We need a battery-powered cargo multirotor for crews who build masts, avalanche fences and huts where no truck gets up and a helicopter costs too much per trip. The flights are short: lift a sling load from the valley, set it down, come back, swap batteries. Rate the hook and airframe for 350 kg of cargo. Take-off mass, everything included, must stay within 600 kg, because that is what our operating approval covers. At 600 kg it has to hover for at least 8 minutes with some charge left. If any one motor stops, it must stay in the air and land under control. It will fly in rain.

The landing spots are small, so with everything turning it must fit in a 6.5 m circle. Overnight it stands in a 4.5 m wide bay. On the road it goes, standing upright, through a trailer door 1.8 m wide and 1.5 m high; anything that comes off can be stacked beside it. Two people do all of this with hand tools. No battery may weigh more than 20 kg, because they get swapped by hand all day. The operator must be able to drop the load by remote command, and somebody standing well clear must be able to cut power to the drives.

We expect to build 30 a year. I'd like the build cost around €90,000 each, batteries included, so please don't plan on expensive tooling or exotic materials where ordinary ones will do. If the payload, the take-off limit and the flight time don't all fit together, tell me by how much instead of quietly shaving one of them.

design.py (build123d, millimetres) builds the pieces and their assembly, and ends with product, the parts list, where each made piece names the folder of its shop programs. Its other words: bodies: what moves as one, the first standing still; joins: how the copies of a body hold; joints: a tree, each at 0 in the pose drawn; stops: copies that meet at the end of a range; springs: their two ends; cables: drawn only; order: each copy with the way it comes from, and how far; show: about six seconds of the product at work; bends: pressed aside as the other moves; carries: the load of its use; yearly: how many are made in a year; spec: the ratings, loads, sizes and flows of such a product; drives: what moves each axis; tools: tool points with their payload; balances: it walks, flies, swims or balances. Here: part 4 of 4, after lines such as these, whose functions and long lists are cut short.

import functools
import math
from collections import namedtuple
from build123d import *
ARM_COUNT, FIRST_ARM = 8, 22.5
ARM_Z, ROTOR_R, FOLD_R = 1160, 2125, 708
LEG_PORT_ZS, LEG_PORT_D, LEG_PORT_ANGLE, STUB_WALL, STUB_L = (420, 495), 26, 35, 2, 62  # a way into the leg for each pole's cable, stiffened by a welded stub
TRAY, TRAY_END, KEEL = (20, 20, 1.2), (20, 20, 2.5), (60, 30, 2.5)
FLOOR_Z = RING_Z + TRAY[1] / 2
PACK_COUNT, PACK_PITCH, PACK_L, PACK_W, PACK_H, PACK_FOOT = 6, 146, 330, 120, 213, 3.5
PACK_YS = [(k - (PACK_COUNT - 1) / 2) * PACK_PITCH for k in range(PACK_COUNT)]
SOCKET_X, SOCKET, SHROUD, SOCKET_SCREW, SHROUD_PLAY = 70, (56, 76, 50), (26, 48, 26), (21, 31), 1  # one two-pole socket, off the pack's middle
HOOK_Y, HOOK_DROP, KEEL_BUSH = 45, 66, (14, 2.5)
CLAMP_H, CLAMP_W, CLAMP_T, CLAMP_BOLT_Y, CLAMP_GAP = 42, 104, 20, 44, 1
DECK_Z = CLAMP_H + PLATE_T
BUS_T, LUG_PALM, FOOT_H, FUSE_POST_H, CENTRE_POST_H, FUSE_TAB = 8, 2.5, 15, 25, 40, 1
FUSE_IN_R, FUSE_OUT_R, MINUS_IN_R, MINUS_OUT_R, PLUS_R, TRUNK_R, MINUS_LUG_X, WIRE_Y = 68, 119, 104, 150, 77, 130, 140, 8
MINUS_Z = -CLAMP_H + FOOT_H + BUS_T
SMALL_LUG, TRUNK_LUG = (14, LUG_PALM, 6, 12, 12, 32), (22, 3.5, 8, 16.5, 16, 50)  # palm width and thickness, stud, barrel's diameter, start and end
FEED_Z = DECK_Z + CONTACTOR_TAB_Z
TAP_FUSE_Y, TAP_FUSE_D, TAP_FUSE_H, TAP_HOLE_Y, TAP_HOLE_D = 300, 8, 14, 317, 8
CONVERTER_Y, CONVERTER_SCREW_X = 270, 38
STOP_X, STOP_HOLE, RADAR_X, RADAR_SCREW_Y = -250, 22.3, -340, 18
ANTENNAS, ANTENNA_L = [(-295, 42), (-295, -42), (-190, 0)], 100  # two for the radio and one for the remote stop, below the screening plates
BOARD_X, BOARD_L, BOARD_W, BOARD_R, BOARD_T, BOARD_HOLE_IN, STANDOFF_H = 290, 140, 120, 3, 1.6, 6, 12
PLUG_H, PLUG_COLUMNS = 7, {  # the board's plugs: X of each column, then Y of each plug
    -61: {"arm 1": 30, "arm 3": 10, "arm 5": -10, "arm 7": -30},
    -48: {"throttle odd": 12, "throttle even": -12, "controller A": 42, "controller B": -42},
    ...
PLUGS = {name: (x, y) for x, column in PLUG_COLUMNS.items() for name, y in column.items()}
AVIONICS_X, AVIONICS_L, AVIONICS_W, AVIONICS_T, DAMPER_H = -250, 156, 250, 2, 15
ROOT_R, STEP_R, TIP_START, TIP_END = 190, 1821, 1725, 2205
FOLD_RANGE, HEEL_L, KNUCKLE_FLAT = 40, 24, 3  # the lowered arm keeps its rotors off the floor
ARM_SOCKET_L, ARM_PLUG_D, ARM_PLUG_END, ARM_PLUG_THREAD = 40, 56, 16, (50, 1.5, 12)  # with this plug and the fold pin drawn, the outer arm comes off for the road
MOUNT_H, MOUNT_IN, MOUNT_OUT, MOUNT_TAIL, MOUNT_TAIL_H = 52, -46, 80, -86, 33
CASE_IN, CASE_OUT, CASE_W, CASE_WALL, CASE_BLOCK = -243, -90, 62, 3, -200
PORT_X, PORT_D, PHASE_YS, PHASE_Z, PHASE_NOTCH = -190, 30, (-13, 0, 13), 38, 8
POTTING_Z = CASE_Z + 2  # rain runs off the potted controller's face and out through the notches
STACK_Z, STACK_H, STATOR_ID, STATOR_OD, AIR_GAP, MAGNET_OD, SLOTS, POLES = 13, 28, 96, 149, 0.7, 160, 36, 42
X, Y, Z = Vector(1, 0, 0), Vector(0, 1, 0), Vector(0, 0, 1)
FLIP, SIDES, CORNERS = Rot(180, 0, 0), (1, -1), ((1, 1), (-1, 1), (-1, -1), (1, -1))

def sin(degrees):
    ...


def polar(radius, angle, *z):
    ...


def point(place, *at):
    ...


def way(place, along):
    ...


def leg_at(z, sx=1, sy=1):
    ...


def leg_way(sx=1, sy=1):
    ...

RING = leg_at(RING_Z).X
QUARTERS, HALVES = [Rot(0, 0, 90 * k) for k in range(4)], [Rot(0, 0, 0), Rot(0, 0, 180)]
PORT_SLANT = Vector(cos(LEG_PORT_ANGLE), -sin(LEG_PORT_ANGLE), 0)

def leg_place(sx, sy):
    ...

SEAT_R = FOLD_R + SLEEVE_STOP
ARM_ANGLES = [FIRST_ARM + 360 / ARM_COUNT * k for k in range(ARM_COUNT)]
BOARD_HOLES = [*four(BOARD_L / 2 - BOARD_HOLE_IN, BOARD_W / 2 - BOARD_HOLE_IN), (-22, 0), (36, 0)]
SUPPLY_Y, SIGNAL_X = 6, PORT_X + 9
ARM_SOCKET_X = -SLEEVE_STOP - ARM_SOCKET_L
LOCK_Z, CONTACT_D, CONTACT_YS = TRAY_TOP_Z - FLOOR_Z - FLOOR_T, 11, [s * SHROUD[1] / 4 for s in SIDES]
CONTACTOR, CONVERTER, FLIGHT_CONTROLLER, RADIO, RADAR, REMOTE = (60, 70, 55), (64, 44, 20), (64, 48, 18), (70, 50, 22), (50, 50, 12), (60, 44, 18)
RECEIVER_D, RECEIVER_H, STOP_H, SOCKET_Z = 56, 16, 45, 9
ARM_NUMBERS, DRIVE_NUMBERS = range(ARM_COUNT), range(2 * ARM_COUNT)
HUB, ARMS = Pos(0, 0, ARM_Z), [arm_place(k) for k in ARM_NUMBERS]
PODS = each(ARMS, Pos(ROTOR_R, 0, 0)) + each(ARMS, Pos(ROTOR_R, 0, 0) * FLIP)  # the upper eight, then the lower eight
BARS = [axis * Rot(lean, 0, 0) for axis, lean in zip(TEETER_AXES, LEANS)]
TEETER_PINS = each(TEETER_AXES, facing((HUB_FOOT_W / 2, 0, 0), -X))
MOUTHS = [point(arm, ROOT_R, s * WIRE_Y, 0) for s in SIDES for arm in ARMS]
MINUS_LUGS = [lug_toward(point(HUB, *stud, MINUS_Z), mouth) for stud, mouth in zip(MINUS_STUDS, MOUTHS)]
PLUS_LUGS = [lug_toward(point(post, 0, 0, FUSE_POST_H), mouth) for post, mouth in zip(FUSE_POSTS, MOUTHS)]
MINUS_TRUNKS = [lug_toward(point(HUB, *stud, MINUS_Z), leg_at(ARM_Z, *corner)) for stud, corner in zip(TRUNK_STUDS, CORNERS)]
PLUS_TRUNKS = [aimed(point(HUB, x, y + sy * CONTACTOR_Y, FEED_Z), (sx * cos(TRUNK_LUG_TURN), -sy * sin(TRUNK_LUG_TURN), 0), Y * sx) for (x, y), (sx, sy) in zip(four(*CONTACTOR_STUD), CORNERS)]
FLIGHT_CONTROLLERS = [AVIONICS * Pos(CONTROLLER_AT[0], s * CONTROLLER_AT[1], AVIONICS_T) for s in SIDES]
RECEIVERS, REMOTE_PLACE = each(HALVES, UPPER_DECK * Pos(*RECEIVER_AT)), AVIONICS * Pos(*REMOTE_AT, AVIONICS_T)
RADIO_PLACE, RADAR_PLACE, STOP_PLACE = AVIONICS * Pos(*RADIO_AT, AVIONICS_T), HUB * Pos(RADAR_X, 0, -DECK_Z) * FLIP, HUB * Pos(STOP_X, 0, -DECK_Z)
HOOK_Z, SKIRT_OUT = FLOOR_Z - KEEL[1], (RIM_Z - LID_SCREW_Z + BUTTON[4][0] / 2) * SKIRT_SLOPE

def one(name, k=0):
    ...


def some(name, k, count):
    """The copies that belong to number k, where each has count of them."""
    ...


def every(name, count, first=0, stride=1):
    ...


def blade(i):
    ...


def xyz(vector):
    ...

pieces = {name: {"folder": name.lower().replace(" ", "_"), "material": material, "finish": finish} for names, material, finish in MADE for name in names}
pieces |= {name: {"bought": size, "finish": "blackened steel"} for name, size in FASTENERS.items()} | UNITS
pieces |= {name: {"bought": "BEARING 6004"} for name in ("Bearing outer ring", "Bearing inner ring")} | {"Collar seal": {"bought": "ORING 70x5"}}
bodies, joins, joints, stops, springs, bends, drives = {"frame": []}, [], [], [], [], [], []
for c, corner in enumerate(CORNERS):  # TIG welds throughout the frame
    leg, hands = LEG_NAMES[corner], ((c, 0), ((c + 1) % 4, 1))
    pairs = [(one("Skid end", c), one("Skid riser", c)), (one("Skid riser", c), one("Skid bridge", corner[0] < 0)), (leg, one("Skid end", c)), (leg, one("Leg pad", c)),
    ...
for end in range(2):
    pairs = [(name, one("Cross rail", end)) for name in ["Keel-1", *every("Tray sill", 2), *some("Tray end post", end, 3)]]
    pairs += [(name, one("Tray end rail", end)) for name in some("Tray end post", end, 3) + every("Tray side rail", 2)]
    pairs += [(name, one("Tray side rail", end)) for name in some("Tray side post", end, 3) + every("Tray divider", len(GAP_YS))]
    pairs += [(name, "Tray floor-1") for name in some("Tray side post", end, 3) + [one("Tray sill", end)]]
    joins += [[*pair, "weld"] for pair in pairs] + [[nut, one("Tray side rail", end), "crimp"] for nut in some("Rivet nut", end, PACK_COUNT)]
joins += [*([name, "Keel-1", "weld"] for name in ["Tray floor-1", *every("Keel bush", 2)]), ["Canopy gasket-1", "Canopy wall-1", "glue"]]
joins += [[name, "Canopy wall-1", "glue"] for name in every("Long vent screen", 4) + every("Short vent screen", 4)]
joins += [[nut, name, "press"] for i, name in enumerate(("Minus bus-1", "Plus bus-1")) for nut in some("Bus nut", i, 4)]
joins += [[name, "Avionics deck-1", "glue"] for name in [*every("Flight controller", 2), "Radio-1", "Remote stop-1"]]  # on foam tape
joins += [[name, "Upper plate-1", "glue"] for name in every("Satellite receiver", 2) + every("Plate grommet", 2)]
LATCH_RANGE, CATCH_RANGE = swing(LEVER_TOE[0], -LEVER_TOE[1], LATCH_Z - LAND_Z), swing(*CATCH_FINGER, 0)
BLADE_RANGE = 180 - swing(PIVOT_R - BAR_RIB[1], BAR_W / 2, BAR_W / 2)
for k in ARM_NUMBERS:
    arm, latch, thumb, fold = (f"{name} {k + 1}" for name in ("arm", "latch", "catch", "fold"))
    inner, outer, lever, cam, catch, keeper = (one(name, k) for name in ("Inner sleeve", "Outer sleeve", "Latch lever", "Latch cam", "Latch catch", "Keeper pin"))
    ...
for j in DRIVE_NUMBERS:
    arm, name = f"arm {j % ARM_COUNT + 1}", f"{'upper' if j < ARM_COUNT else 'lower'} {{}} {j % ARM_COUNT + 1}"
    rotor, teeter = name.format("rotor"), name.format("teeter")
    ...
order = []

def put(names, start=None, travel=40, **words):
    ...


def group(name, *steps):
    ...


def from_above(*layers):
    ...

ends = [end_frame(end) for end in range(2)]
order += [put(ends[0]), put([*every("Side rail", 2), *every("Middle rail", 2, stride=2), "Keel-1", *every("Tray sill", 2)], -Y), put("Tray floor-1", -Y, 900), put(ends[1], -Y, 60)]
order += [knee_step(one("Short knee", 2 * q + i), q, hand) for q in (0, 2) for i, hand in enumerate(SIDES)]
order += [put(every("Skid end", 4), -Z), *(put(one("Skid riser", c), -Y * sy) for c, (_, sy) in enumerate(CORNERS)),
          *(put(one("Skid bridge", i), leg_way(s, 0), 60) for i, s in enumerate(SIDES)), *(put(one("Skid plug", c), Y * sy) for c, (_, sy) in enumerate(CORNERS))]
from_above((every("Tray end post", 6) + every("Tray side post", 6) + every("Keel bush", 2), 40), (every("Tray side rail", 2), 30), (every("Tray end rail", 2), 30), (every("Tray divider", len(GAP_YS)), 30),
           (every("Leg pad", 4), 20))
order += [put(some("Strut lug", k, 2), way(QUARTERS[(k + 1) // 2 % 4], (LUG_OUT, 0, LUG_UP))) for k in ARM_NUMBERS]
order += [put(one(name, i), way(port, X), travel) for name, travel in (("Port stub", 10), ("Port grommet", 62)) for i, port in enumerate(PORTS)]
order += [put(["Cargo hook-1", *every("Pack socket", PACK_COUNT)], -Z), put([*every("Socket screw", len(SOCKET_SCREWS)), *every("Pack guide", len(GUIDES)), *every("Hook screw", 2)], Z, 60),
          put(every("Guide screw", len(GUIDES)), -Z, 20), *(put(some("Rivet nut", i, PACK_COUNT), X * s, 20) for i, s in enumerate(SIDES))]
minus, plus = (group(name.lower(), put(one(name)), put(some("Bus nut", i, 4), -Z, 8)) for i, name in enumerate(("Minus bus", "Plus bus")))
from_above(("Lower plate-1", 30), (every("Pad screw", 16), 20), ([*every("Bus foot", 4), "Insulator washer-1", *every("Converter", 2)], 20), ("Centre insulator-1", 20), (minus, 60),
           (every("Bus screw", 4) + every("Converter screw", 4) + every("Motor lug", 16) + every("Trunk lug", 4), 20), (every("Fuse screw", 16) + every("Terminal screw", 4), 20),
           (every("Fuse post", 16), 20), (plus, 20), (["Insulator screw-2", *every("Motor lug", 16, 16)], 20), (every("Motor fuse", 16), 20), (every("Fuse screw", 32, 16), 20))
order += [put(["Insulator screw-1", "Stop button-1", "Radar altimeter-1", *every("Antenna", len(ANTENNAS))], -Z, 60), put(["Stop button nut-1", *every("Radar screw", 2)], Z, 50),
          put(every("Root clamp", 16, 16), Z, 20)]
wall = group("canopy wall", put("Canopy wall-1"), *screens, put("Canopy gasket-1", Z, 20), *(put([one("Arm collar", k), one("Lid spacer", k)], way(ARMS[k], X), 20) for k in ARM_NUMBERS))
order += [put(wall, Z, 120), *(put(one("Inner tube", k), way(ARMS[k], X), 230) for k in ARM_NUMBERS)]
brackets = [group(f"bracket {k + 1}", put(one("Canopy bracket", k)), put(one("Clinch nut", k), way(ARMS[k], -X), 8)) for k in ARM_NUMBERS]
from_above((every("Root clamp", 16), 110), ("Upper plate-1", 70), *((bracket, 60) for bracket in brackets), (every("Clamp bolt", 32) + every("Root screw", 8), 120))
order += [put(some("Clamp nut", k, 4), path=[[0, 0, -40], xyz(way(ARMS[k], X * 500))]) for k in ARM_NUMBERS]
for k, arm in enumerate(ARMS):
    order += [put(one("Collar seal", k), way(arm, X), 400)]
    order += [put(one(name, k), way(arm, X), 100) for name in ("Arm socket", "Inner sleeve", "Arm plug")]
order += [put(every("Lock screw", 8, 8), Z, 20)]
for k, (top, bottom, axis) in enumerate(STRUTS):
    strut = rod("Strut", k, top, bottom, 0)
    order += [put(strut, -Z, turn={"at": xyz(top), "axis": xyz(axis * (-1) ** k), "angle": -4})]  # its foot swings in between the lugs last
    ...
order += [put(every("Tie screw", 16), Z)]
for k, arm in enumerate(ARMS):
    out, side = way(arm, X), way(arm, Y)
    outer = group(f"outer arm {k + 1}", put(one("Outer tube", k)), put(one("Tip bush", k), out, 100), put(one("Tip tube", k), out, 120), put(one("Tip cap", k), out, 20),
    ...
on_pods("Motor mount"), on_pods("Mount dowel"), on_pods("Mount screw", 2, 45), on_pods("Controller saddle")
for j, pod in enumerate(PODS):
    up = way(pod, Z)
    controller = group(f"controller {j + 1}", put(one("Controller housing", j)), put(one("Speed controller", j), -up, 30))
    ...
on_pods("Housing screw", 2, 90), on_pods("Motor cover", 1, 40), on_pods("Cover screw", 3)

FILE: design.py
for j, pin in enumerate(TEETER_PINS):
    up = way(PODS[j], Z)
    bar = group(f"hub bar {j + 1}", put(one("Hub bar", j)), *(put(bush, way(pin, -Z * s), 12) for bush, s in zip(some("Teeter bush", j, 2), SIDES)))
    order += [put(bar, up, 30), put(one("Teeter pin", j), way(pin, -Z), 60), put(one("Teeter clip", j), way(pin, -X), 12), put(one("Set screw", j), up, 15)]

from_above(([*every("Contactor", 2), *every("Board pillar", len(BOARD_HOLES)), *every("Deck damper", 4), *every("Satellite receiver", 2)], 60),
           (every("Contactor screw", 4) + every("Plate grommet", 2), 20),
           ([*every("Feed bar", 2), *every("Trunk lug", 4, 4), *every("Tap fuse", 2), "Hub board-1", "Avionics deck-1"], 60), (every("Terminal screw", 12, 4), 100),
           (every("Board screw", len(BOARD_HOLES)) + every("Deck screw", 4), 20), ([*every("Flight controller", 2), "Radio-1", "Remote stop-1"], 30), ("Canopy lid-1", 30))
order += [put(one("Lid screw", k), way(ARMS[k], X), 20) for k in ARM_NUMBERS]

for j, bar in enumerate(BARS):
    order += [put(names, way(bar, Z)) for names in (some("Blade bush", j, 2), every("Blade washer", 2, 4 * j, 2), [blade(2 * j), blade(2 * j + 1)], every("Blade washer", 2, 4 * j + 1, 2),
                                                    some("Blade spring", j, 2), one("Hub strap", j), some("Blade bolt", j, 2))]
for i in sorted(range(PACK_COUNT), key=lambda i: -abs(PACK_YS[i])):  # lifted over the tray's rim and taken out between the legs
    inward = [[0, -math.copysign(PACK_PITCH, PACK_YS[i]), 0]] * (i in (0, PACK_COUNT - 1))
    order += [put(one("Battery pack", i), path=[[0, 0, LOCK_Z + TRAY[1] / 2 + 4], *inward, [2 * RING, 0, 0]])]
order += [put(some("Pack screw", i, PACK_COUNT), X * s) for i, s in enumerate(SIDES)]

# ================================================================ Cables
# 89 V rail: six packs of 36 Ah, 200 A each in hover and 490 A at full thrust; the flight controllers hold the sum to 2,940 A. The sockets of three packs are joined, and feed one
#   1,000 A contactor through two legs. Each leg holds one plus and one minus cable side by side, of 70 mm2 in silicone for 180 C: 300 A in hover, 49 W a metre, 44 K in a flight.
#   Each cable has a lug of its own, and every terminal screw a conical washer. Two copper bars of 250 mm2 join the contactors to the plus bus.
#   Each of the sixteen speed controllers takes up to 240 A through a 250 A fuse, the arm's plug and two 25 mm2 wires, and drives its stator through three 10 mm2 leads.
#   The drives have no brakes or encoders. An eight-core cable to each arm gives each drive a PWM line of its own from controller A, and takes a CAN line out and back.
#   The odd and the even arms lie on two such lines, and the packs, receivers, radio, radar and the hook's load cell on a third; each runs from controller A to controller B and is terminated at both.
# 12 V rails A and B: two converters of 8 A, each fed ahead of its contactor through a 5 A fuse. Every load has its own fuse on the hub board. Both rails feed each contactor coil (0.5 A),
#   the radio with its fan (0.5 A) and the remote stop (0.1 A); rail A alone feeds the hook (1.5 A) and its load cell (0.05 A), and rail B the radar (0.2 A). Either flight controller holds both contactors shut.
#   Each coil's current runs through one contact of the stop button, which locks the drives out on the ground, and one of the remote stop, which cuts them from a safe distance.
# 5 V rails A and B: a regulator on each 12 V rail, for one flight controller (0.4 A) and, through a fuse, one satellite receiver (0.1 A). No 5 V supply leaves the hub on a signal cable.
TRUNK, SUPPLY_WIRE, PHASE_LEAD, SIGNAL, COAX = 14, 9.5, 6.5, 4, 3
RED, BLACK = "red rubber", "black rubber"
cables = []


def run(d, corners, body="frame"):
    """A cable's points and directions along straight legs, with bends of three diameters' radius and a little more."""
    corners = [Vector(c) for c in corners]
    legs = [(b - a).normalized() for a, b in zip(corners, corners[1:])]
    points = [(corners[0], legs[0])]
    for corner, before, after in zip(corners[1:], legs, legs[1:]):
        reach = max(3.1 * d * math.tan(math.radians(before.get_angle(after) / 2)), d / 2)
        points += [(corner - before * reach, before), (corner + after * reach, after)]
    return [[body, xyz(at), xyz(along)] for at, along in [*points, (corners[-1], legs[-1])]]


def cable(d, finish, *runs):
    cables.append({"d": d, "finish": finish, "through": [stop for part in runs for stop in part]})


def local(place, *corners):
    return [point(place, *c) for c in corners]


LANE_Z, PAIR, POLE_X, BESIDE, HARNESS_Z, OVER_Z, UNDER_Z = FLOOR_Z - SOCKET[2] + 11, TRUNK / 2 + 0.1, 12, 9.6, 84, 100, 28


def plug(name, z=OVER_Z):
    x, y = PLUGS[name]
    return local(HUB, (BOARD_X + x, y, DECK_Z + STANDOFF_H + BOARD_T + PLUG_H), (BOARD_X + x, y, z))


def up_leg(corner, port_z, inward, beside, top):
    """A way from under the tray through a port and up inside a leg, off the leg's axis by so much."""
    place = leg_place(*corner)
    slant, along = way(place, PORT_SLANT), leg_way(*corner)
    port = leg_at(port_z, *corner) - way(place, Z) * beside * corner[0] * corner[1]
    inside = port - slant * (inward / sin(LEG_PORT_ANGLE))
    return [port - slant * ((port.Z - LANE_Z) / slant.Z), inside, inside + along * ((top - inside.Z) / along.Z)]


def barrel(lug, size, beyond=0):
    return point(lug, size[5] + beyond, 0, size[3] / 2 + 0.2)


for corner, plus_lug, minus_lug in zip(CORNERS, PLUS_TRUNKS, MINUS_TRUNKS):
    sx, sy = corner
    for lug, port_z, pole, finish in ((plus_lug, LEG_PORT_ZS[0], 1, RED), (minus_lug, LEG_PORT_ZS[1], -1, BLACK)):
        way_up = up_leg(corner, port_z, -pole * PAIR, 0, barrel(lug, TRUNK_LUG).Z)
        y = sy * (PACK_YS[-1 if sx > 0 else -2] + sx * pole * (PAIR + 1))
        turn = (way_up[0].X - 90 if sx > 0 else way_up[0].X, y, LANE_Z)
        cable(TRUNK, finish, run(TRUNK, [(SOCKET_X + sx * SOCKET[0] / 2, y, LANE_Z), turn, *way_up, *[barrel(lug, TRUNK_LUG, 25)] * (pole > 0), barrel(lug, TRUNK_LUG)]))
for sy in SIDES:
    for near, far in zip(PACK_YS[3:], PACK_YS[4:]):
        for d, finish, x, z in ((TRUNK, RED, POLE_X, 0), (TRUNK, BLACK, -POLE_X, 0), (SIGNAL, BLACK, 0, 22)):
            cable(d, finish, run(d, [(SOCKET_X + x, sy * y, LANE_Z + z) for y in (near + SOCKET[1] / 2, far - SOCKET[1] / 2)]))


def down_leg(name, corner, z):
    """From a plug of the board to the tray's end, in a valley between a leg's two cables."""
    return [*plug(name, z), *up_leg(corner, LEG_PORT_ZS[0], 0, BESIDE, ARM_Z + z)[::-1]]


for side, sy in zip("AB", SIDES):
    y = sy * (PACK_YS[-1] + 2 * PAIR + 8)
    cable(SIGNAL, BLACK, run(SIGNAL, [*down_leg(f"pack {side}", (1, sy), OVER_Z + 10), (300, y + sy * 10, LANE_Z), (200, y, LANE_Z), (SOCKET_X + SOCKET[0] / 2, y, LANE_Z)]))
for name, sy in (("hook", -1), ("scale", 1)):  # the release and the load cell have a cable each, with a drip loop
    last = down_leg(name, (-1, sy), OVER_Z + 16)
    cable(SIGNAL, BLACK, run(SIGNAL, [*last, (-45, last[-1].Y, LANE_Z), (-45, sy * 280, LANE_Z - 16), (-45, sy * 180, LANE_Z - 16), (0, sy * 130, HOOK_Z - 40), (0, sy * 85, HOOK_Z - 18),
                                      (0, sy * 60, HOOK_Z - 18)]))

LAY_R, LAY_START, LAY_PITCH, LAY_QUARTERS = 20, SEAT_R + 110, 250, 9  # the wires lie in a loose spiral, which gives the fold its slack


def lay(k, body, x, angle, along=X):
    return [body, xyz(point(ARMS[k], x, *polar(LAY_R, angle))), xyz(way(ARMS[k], along))]


def spiral(k, angle):
    """A wire's way from arm k's plug across the fold, and its spiral in the outer tube."""
    arm, turns = f"arm {k + 1}", [(LAY_START + LAY_PITCH * n / 4, angle + 90 * n) for n in range(1, LAY_QUARTERS)]
    return [lay(k, "frame", FOLD_R + ARM_PLUG_END, angle), lay(k, arm, LAY_START - 20, angle),
            *(lay(k, arm, x, a, Vector(LAY_PITCH / 2 / math.pi, *polar(LAY_R, a + 90)).normalized()) for x, a in turns),
            lay(k, arm, LAY_START + LAY_PITCH * LAY_QUARTERS / 4 + 20, angle + 90 * LAY_QUARTERS)]


for j, pod in enumerate(PODS):
    k, hand, arm = j % ARM_COUNT, 1 if j < ARM_COUNT else -1, f"arm {j % ARM_COUNT + 1}"
    for lugs, finish, pole in ((PLUS_LUGS, RED, 1), (MINUS_LUGS, BLACK, -1)):
        start, y, angle = barrel(lugs[j], SMALL_LUG), -SUPPLY_Y * pole * hand, math.degrees(math.atan2(pole, hand))
        mouth = Vector(MOUTHS[j].X, MOUTHS[j].Y, start.Z)
        cable(SUPPLY_WIRE, finish, run(SUPPLY_WIRE, [start, mouth, mouth + way(ARMS[k], X) * 30]), [lay(k, "frame", FOLD_R + ARM_SOCKET_X, angle)])
        cable(SUPPLY_WIRE, finish, spiral(k, angle), run(SUPPLY_WIRE, local(pod, (PORT_X - 60, y, 5.5), (PORT_X, y, 5.5), (PORT_X, y, POTTING_Z)), arm))
    for y in PHASE_YS:
        cable(PHASE_LEAD, BLACK, run(PHASE_LEAD, local(pod, (CASE_OUT, y, PHASE_Z), (-62, 0.85 * y, PHASE_Z), (-62, 0.85 * y, MOUNT_H + STACK_Z - 4.5)), arm))
for k, arm in enumerate(ARMS):  # each arm's signal cable has a lane of its own round the buses
    name, steps, s = f"arm {k + 1}", min(k, ARM_COUNT - 1 - k), 1 if k < ARM_COUNT / 2 else -1
    lane, y = 135 - 12 * steps, s * (20 - 5 * steps)
    round_buses = [polar(lane, s * a, UNDER_Z) for a in ARM_ANGLES[:steps + 1]]
    cable(SIGNAL, BLACK, run(SIGNAL, [*plug(name, HARNESS_Z + 6 * (k % 2)), *local(HUB, (170, y, HARNESS_Z), (lane, y, HARNESS_Z), (lane, y, UNDER_Z), *round_buses),
                                      *local(arm, (ROOT_R - 20, 0, 26), (ROOT_R + 30, 0, 26))]), [lay(k, "frame", FOLD_R + ARM_SOCKET_X, 90)])
    cable(SIGNAL, BLACK, spiral(k, 90), run(SIGNAL, local(PODS[k], (PORT_X - 60, -16, 0), (SIGNAL_X, -16, 0), (SIGNAL_X, -2, POTTING_Z)), name))
    cable(SIGNAL, BLACK, run(SIGNAL, local(PODS[k], (SIGNAL_X, 2.1, POTTING_Z), (SIGNAL_X, 2.1, -POTTING_Z)), name))

DECK_TOP, WELL_X = DECK_Z + DAMPER_H + AVIONICS_T + SOCKET_Z, -140
for name, place, size, aside in (("controller A", FLIGHT_CONTROLLERS[0], FLIGHT_CONTROLLER, 9), ("throttle odd", FLIGHT_CONTROLLERS[0], FLIGHT_CONTROLLER, 0),
                                 ("throttle even", FLIGHT_CONTROLLERS[0], FLIGHT_CONTROLLER, -9), ("controller B", FLIGHT_CONTROLLERS[1], FLIGHT_CONTROLLER, 0),
                                 ("radio", RADIO_PLACE, RADIO, -11), ("remote A", REMOTE_PLACE, REMOTE, 9), ("remote B", REMOTE_PLACE, REMOTE, 0)):
    x, y = place.position.X + size[0] / 2, place.position.Y + aside
    cable(SIGNAL, BLACK, run(SIGNAL, [*plug(name), *local(HUB, (150, y, OVER_Z), (-100, y, OVER_Z), (-150, y, DECK_TOP), (x, y, DECK_TOP))]))
for name, y, x, z in (("radar", 0, RADAR_X, -DECK_Z), ("stop A", 5, STOP_X, STOP_H - DECK_Z), ("stop B", -5, STOP_X, STOP_H - DECK_Z)):
    cable(SIGNAL, BLACK, run(SIGNAL, [*plug(name, OVER_Z + 6), *local(HUB, (150, y, OVER_Z + 6), (WELL_X, y, OVER_Z + 6), (WELL_X, y, UNDER_Z), (x, y, UNDER_Z), (x, y, z))]))
for (x, y), s in zip(ANTENNAS, SIDES):
    cable(COAX, BLACK, run(COAX, local(HUB, (RADIO_PLACE.position.X + RADIO[0] / 2, s * 18, DECK_TOP), (WELL_X - 10, s * 18, DECK_TOP), (WELL_X - 10, s * 18, UNDER_Z), (STOP_X, s * 18, UNDER_Z),
                                       (x, y, UNDER_Z), (x, y, -CLAMP_H))))
y = REMOTE_PLACE.position.Y - 9
cable(COAX, BLACK, run(COAX, local(HUB, (REMOTE_PLACE.position.X + REMOTE[0] / 2, y, DECK_TOP), (WELL_X + 10, y, DECK_TOP), (WELL_X + 10, y, UNDER_Z + 8), (WELL_X + 10, 12, UNDER_Z + 8),
                                   (WELL_X - 20, 12, 0), (*ANTENNAS[2], 0), (*ANTENNAS[2], -CLAMP_H))))
for side, s, receiver in zip("AB", SIDES, RECEIVERS):
    half, low, inlet = HUB * HALVES[s < 0], SOCKET_Z - CLAMP_H, CONVERTER_Y - CONVERTER[1] / 2
    cable(SIGNAL, RED, run(SIGNAL, local(half, (0, TAP_FUSE_Y + TAP_FUSE_D / 2, FEED_Z + 9), (0, TAP_HOLE_Y, FEED_Z + 9), (0, TAP_HOLE_Y, low), (0, CONVERTER_Y + CONVERTER[1] / 2, low))))
    cable(SIGNAL, BLACK, run(SIGNAL, local(half, (0, MINUS_OUT_R, MINUS_Z - BUS_T / 2), (0, 175, MINUS_Z - BUS_T / 2), (0, 215, low), (0, inlet, low))))
    cable(SIGNAL, BLACK, run(SIGNAL, [*plug(f"supply {side}", OVER_Z - 6), *local(HUB, *((x, s * y, z) for x, y, z in (
        (40, 148, OVER_Z - 6), (40, 148, UNDER_Z + 6), (10, 175, UNDER_Z + 6), (10, 215, low), (10, inlet, low))))]))
    cable(SIGNAL, BLACK, run(SIGNAL, [*plug(f"coil {side}", OVER_Z - 11), *local(HUB, (200, s * 150, OVER_Z - 3), (70, s * 215, OVER_Z - 3), (CONTACTOR[0] / 2, s * 215, OVER_Z - 3))]))
    rim = receiver * Pos(-RECEIVER_D / 2, 0, RECEIVER_H / 3)
    cable(SIGNAL, BLACK, run(SIGNAL, [*plug(f"receiver {side}", OVER_Z + 5), *local(rim, (-16, 0, OVER_Z + 5 - DECK_Z - RECEIVER_H / 3), (-16, 0, 0), (0, 0, 0))]))

# ================================================================ The product
ROTOR_JOINTS = [drive["joint"] for drive in drives]
STOWED = {f"{deck} blade {k + 1}{letter}": s * BLADE_RANGE for deck in ("upper", "lower") for k in ARM_NUMBERS for letter, s in zip("ab", SIDES)}
# A pod lifts 736 N at 2,170 rpm and 27 N m a rotor, which holds 600 kg; fresh packs give 1,330 N at 2,850 rpm and 49 N m.
# Hook and frame are rated for 350 kg; with all six packs aboard, the take-off limit of 600 kg leaves 260 kg of cargo.
PAYLOAD, PEAK_THRUST = 350, 850  # kg on the hook; newtons a rotor


def on_arms(joint, value):
    return {f"{joint} {k + 1}": value for k in ARM_NUMBERS}


product = {
    "name": "Heavy-lift octocopter drone",
    "yearly": 30,
    "pieces": pieces, "bodies": bodies, "joins": joins, "joints": joints, "stops": stops, "springs": springs, "bends": bends, "drives": drives, "cables": cables, "order": order,
    "balances": True,
    "tools": [{"on": "Cargo hook-1", "at": [0, 0, HOOK_Z - HOOK_DROP + 12], "payload_kg": PAYLOAD}],
    "carries": [{"on": ["Cargo hook-1"], "newtons": round(9.81 * PAYLOAD)}],
    "show": [{"move": STOWED | on_arms("catch", CATCH_RANGE), "seconds": 0.6}, {"move": on_arms("latch", LATCH_RANGE), "seconds": 0.3}, {"move": on_arms("fold", FOLD_RANGE), "seconds": 0.8},
             {"move": on_arms("fold", 0), "seconds": 0.8}, {"move": on_arms("latch", 0), "seconds": 0.3}, {"move": dict.fromkeys(STOWED, 0) | on_arms("catch", 0), "seconds": 0.6},
             {"move": dict.fromkeys(ROTOR_JOINTS, 2160), "seconds": 3, "steady": True}],
    "spec": {"grams": 300000,
             "volts": 89,
             "loads": [{"on": one("Hub bar", j), "newtons": PEAK_THRUST, "way": [0, 0, 1]} for j in (0, ARM_COUNT)] + [{"joint": ROTOR_JOINTS[0], "newton_metres": 69}]},
}
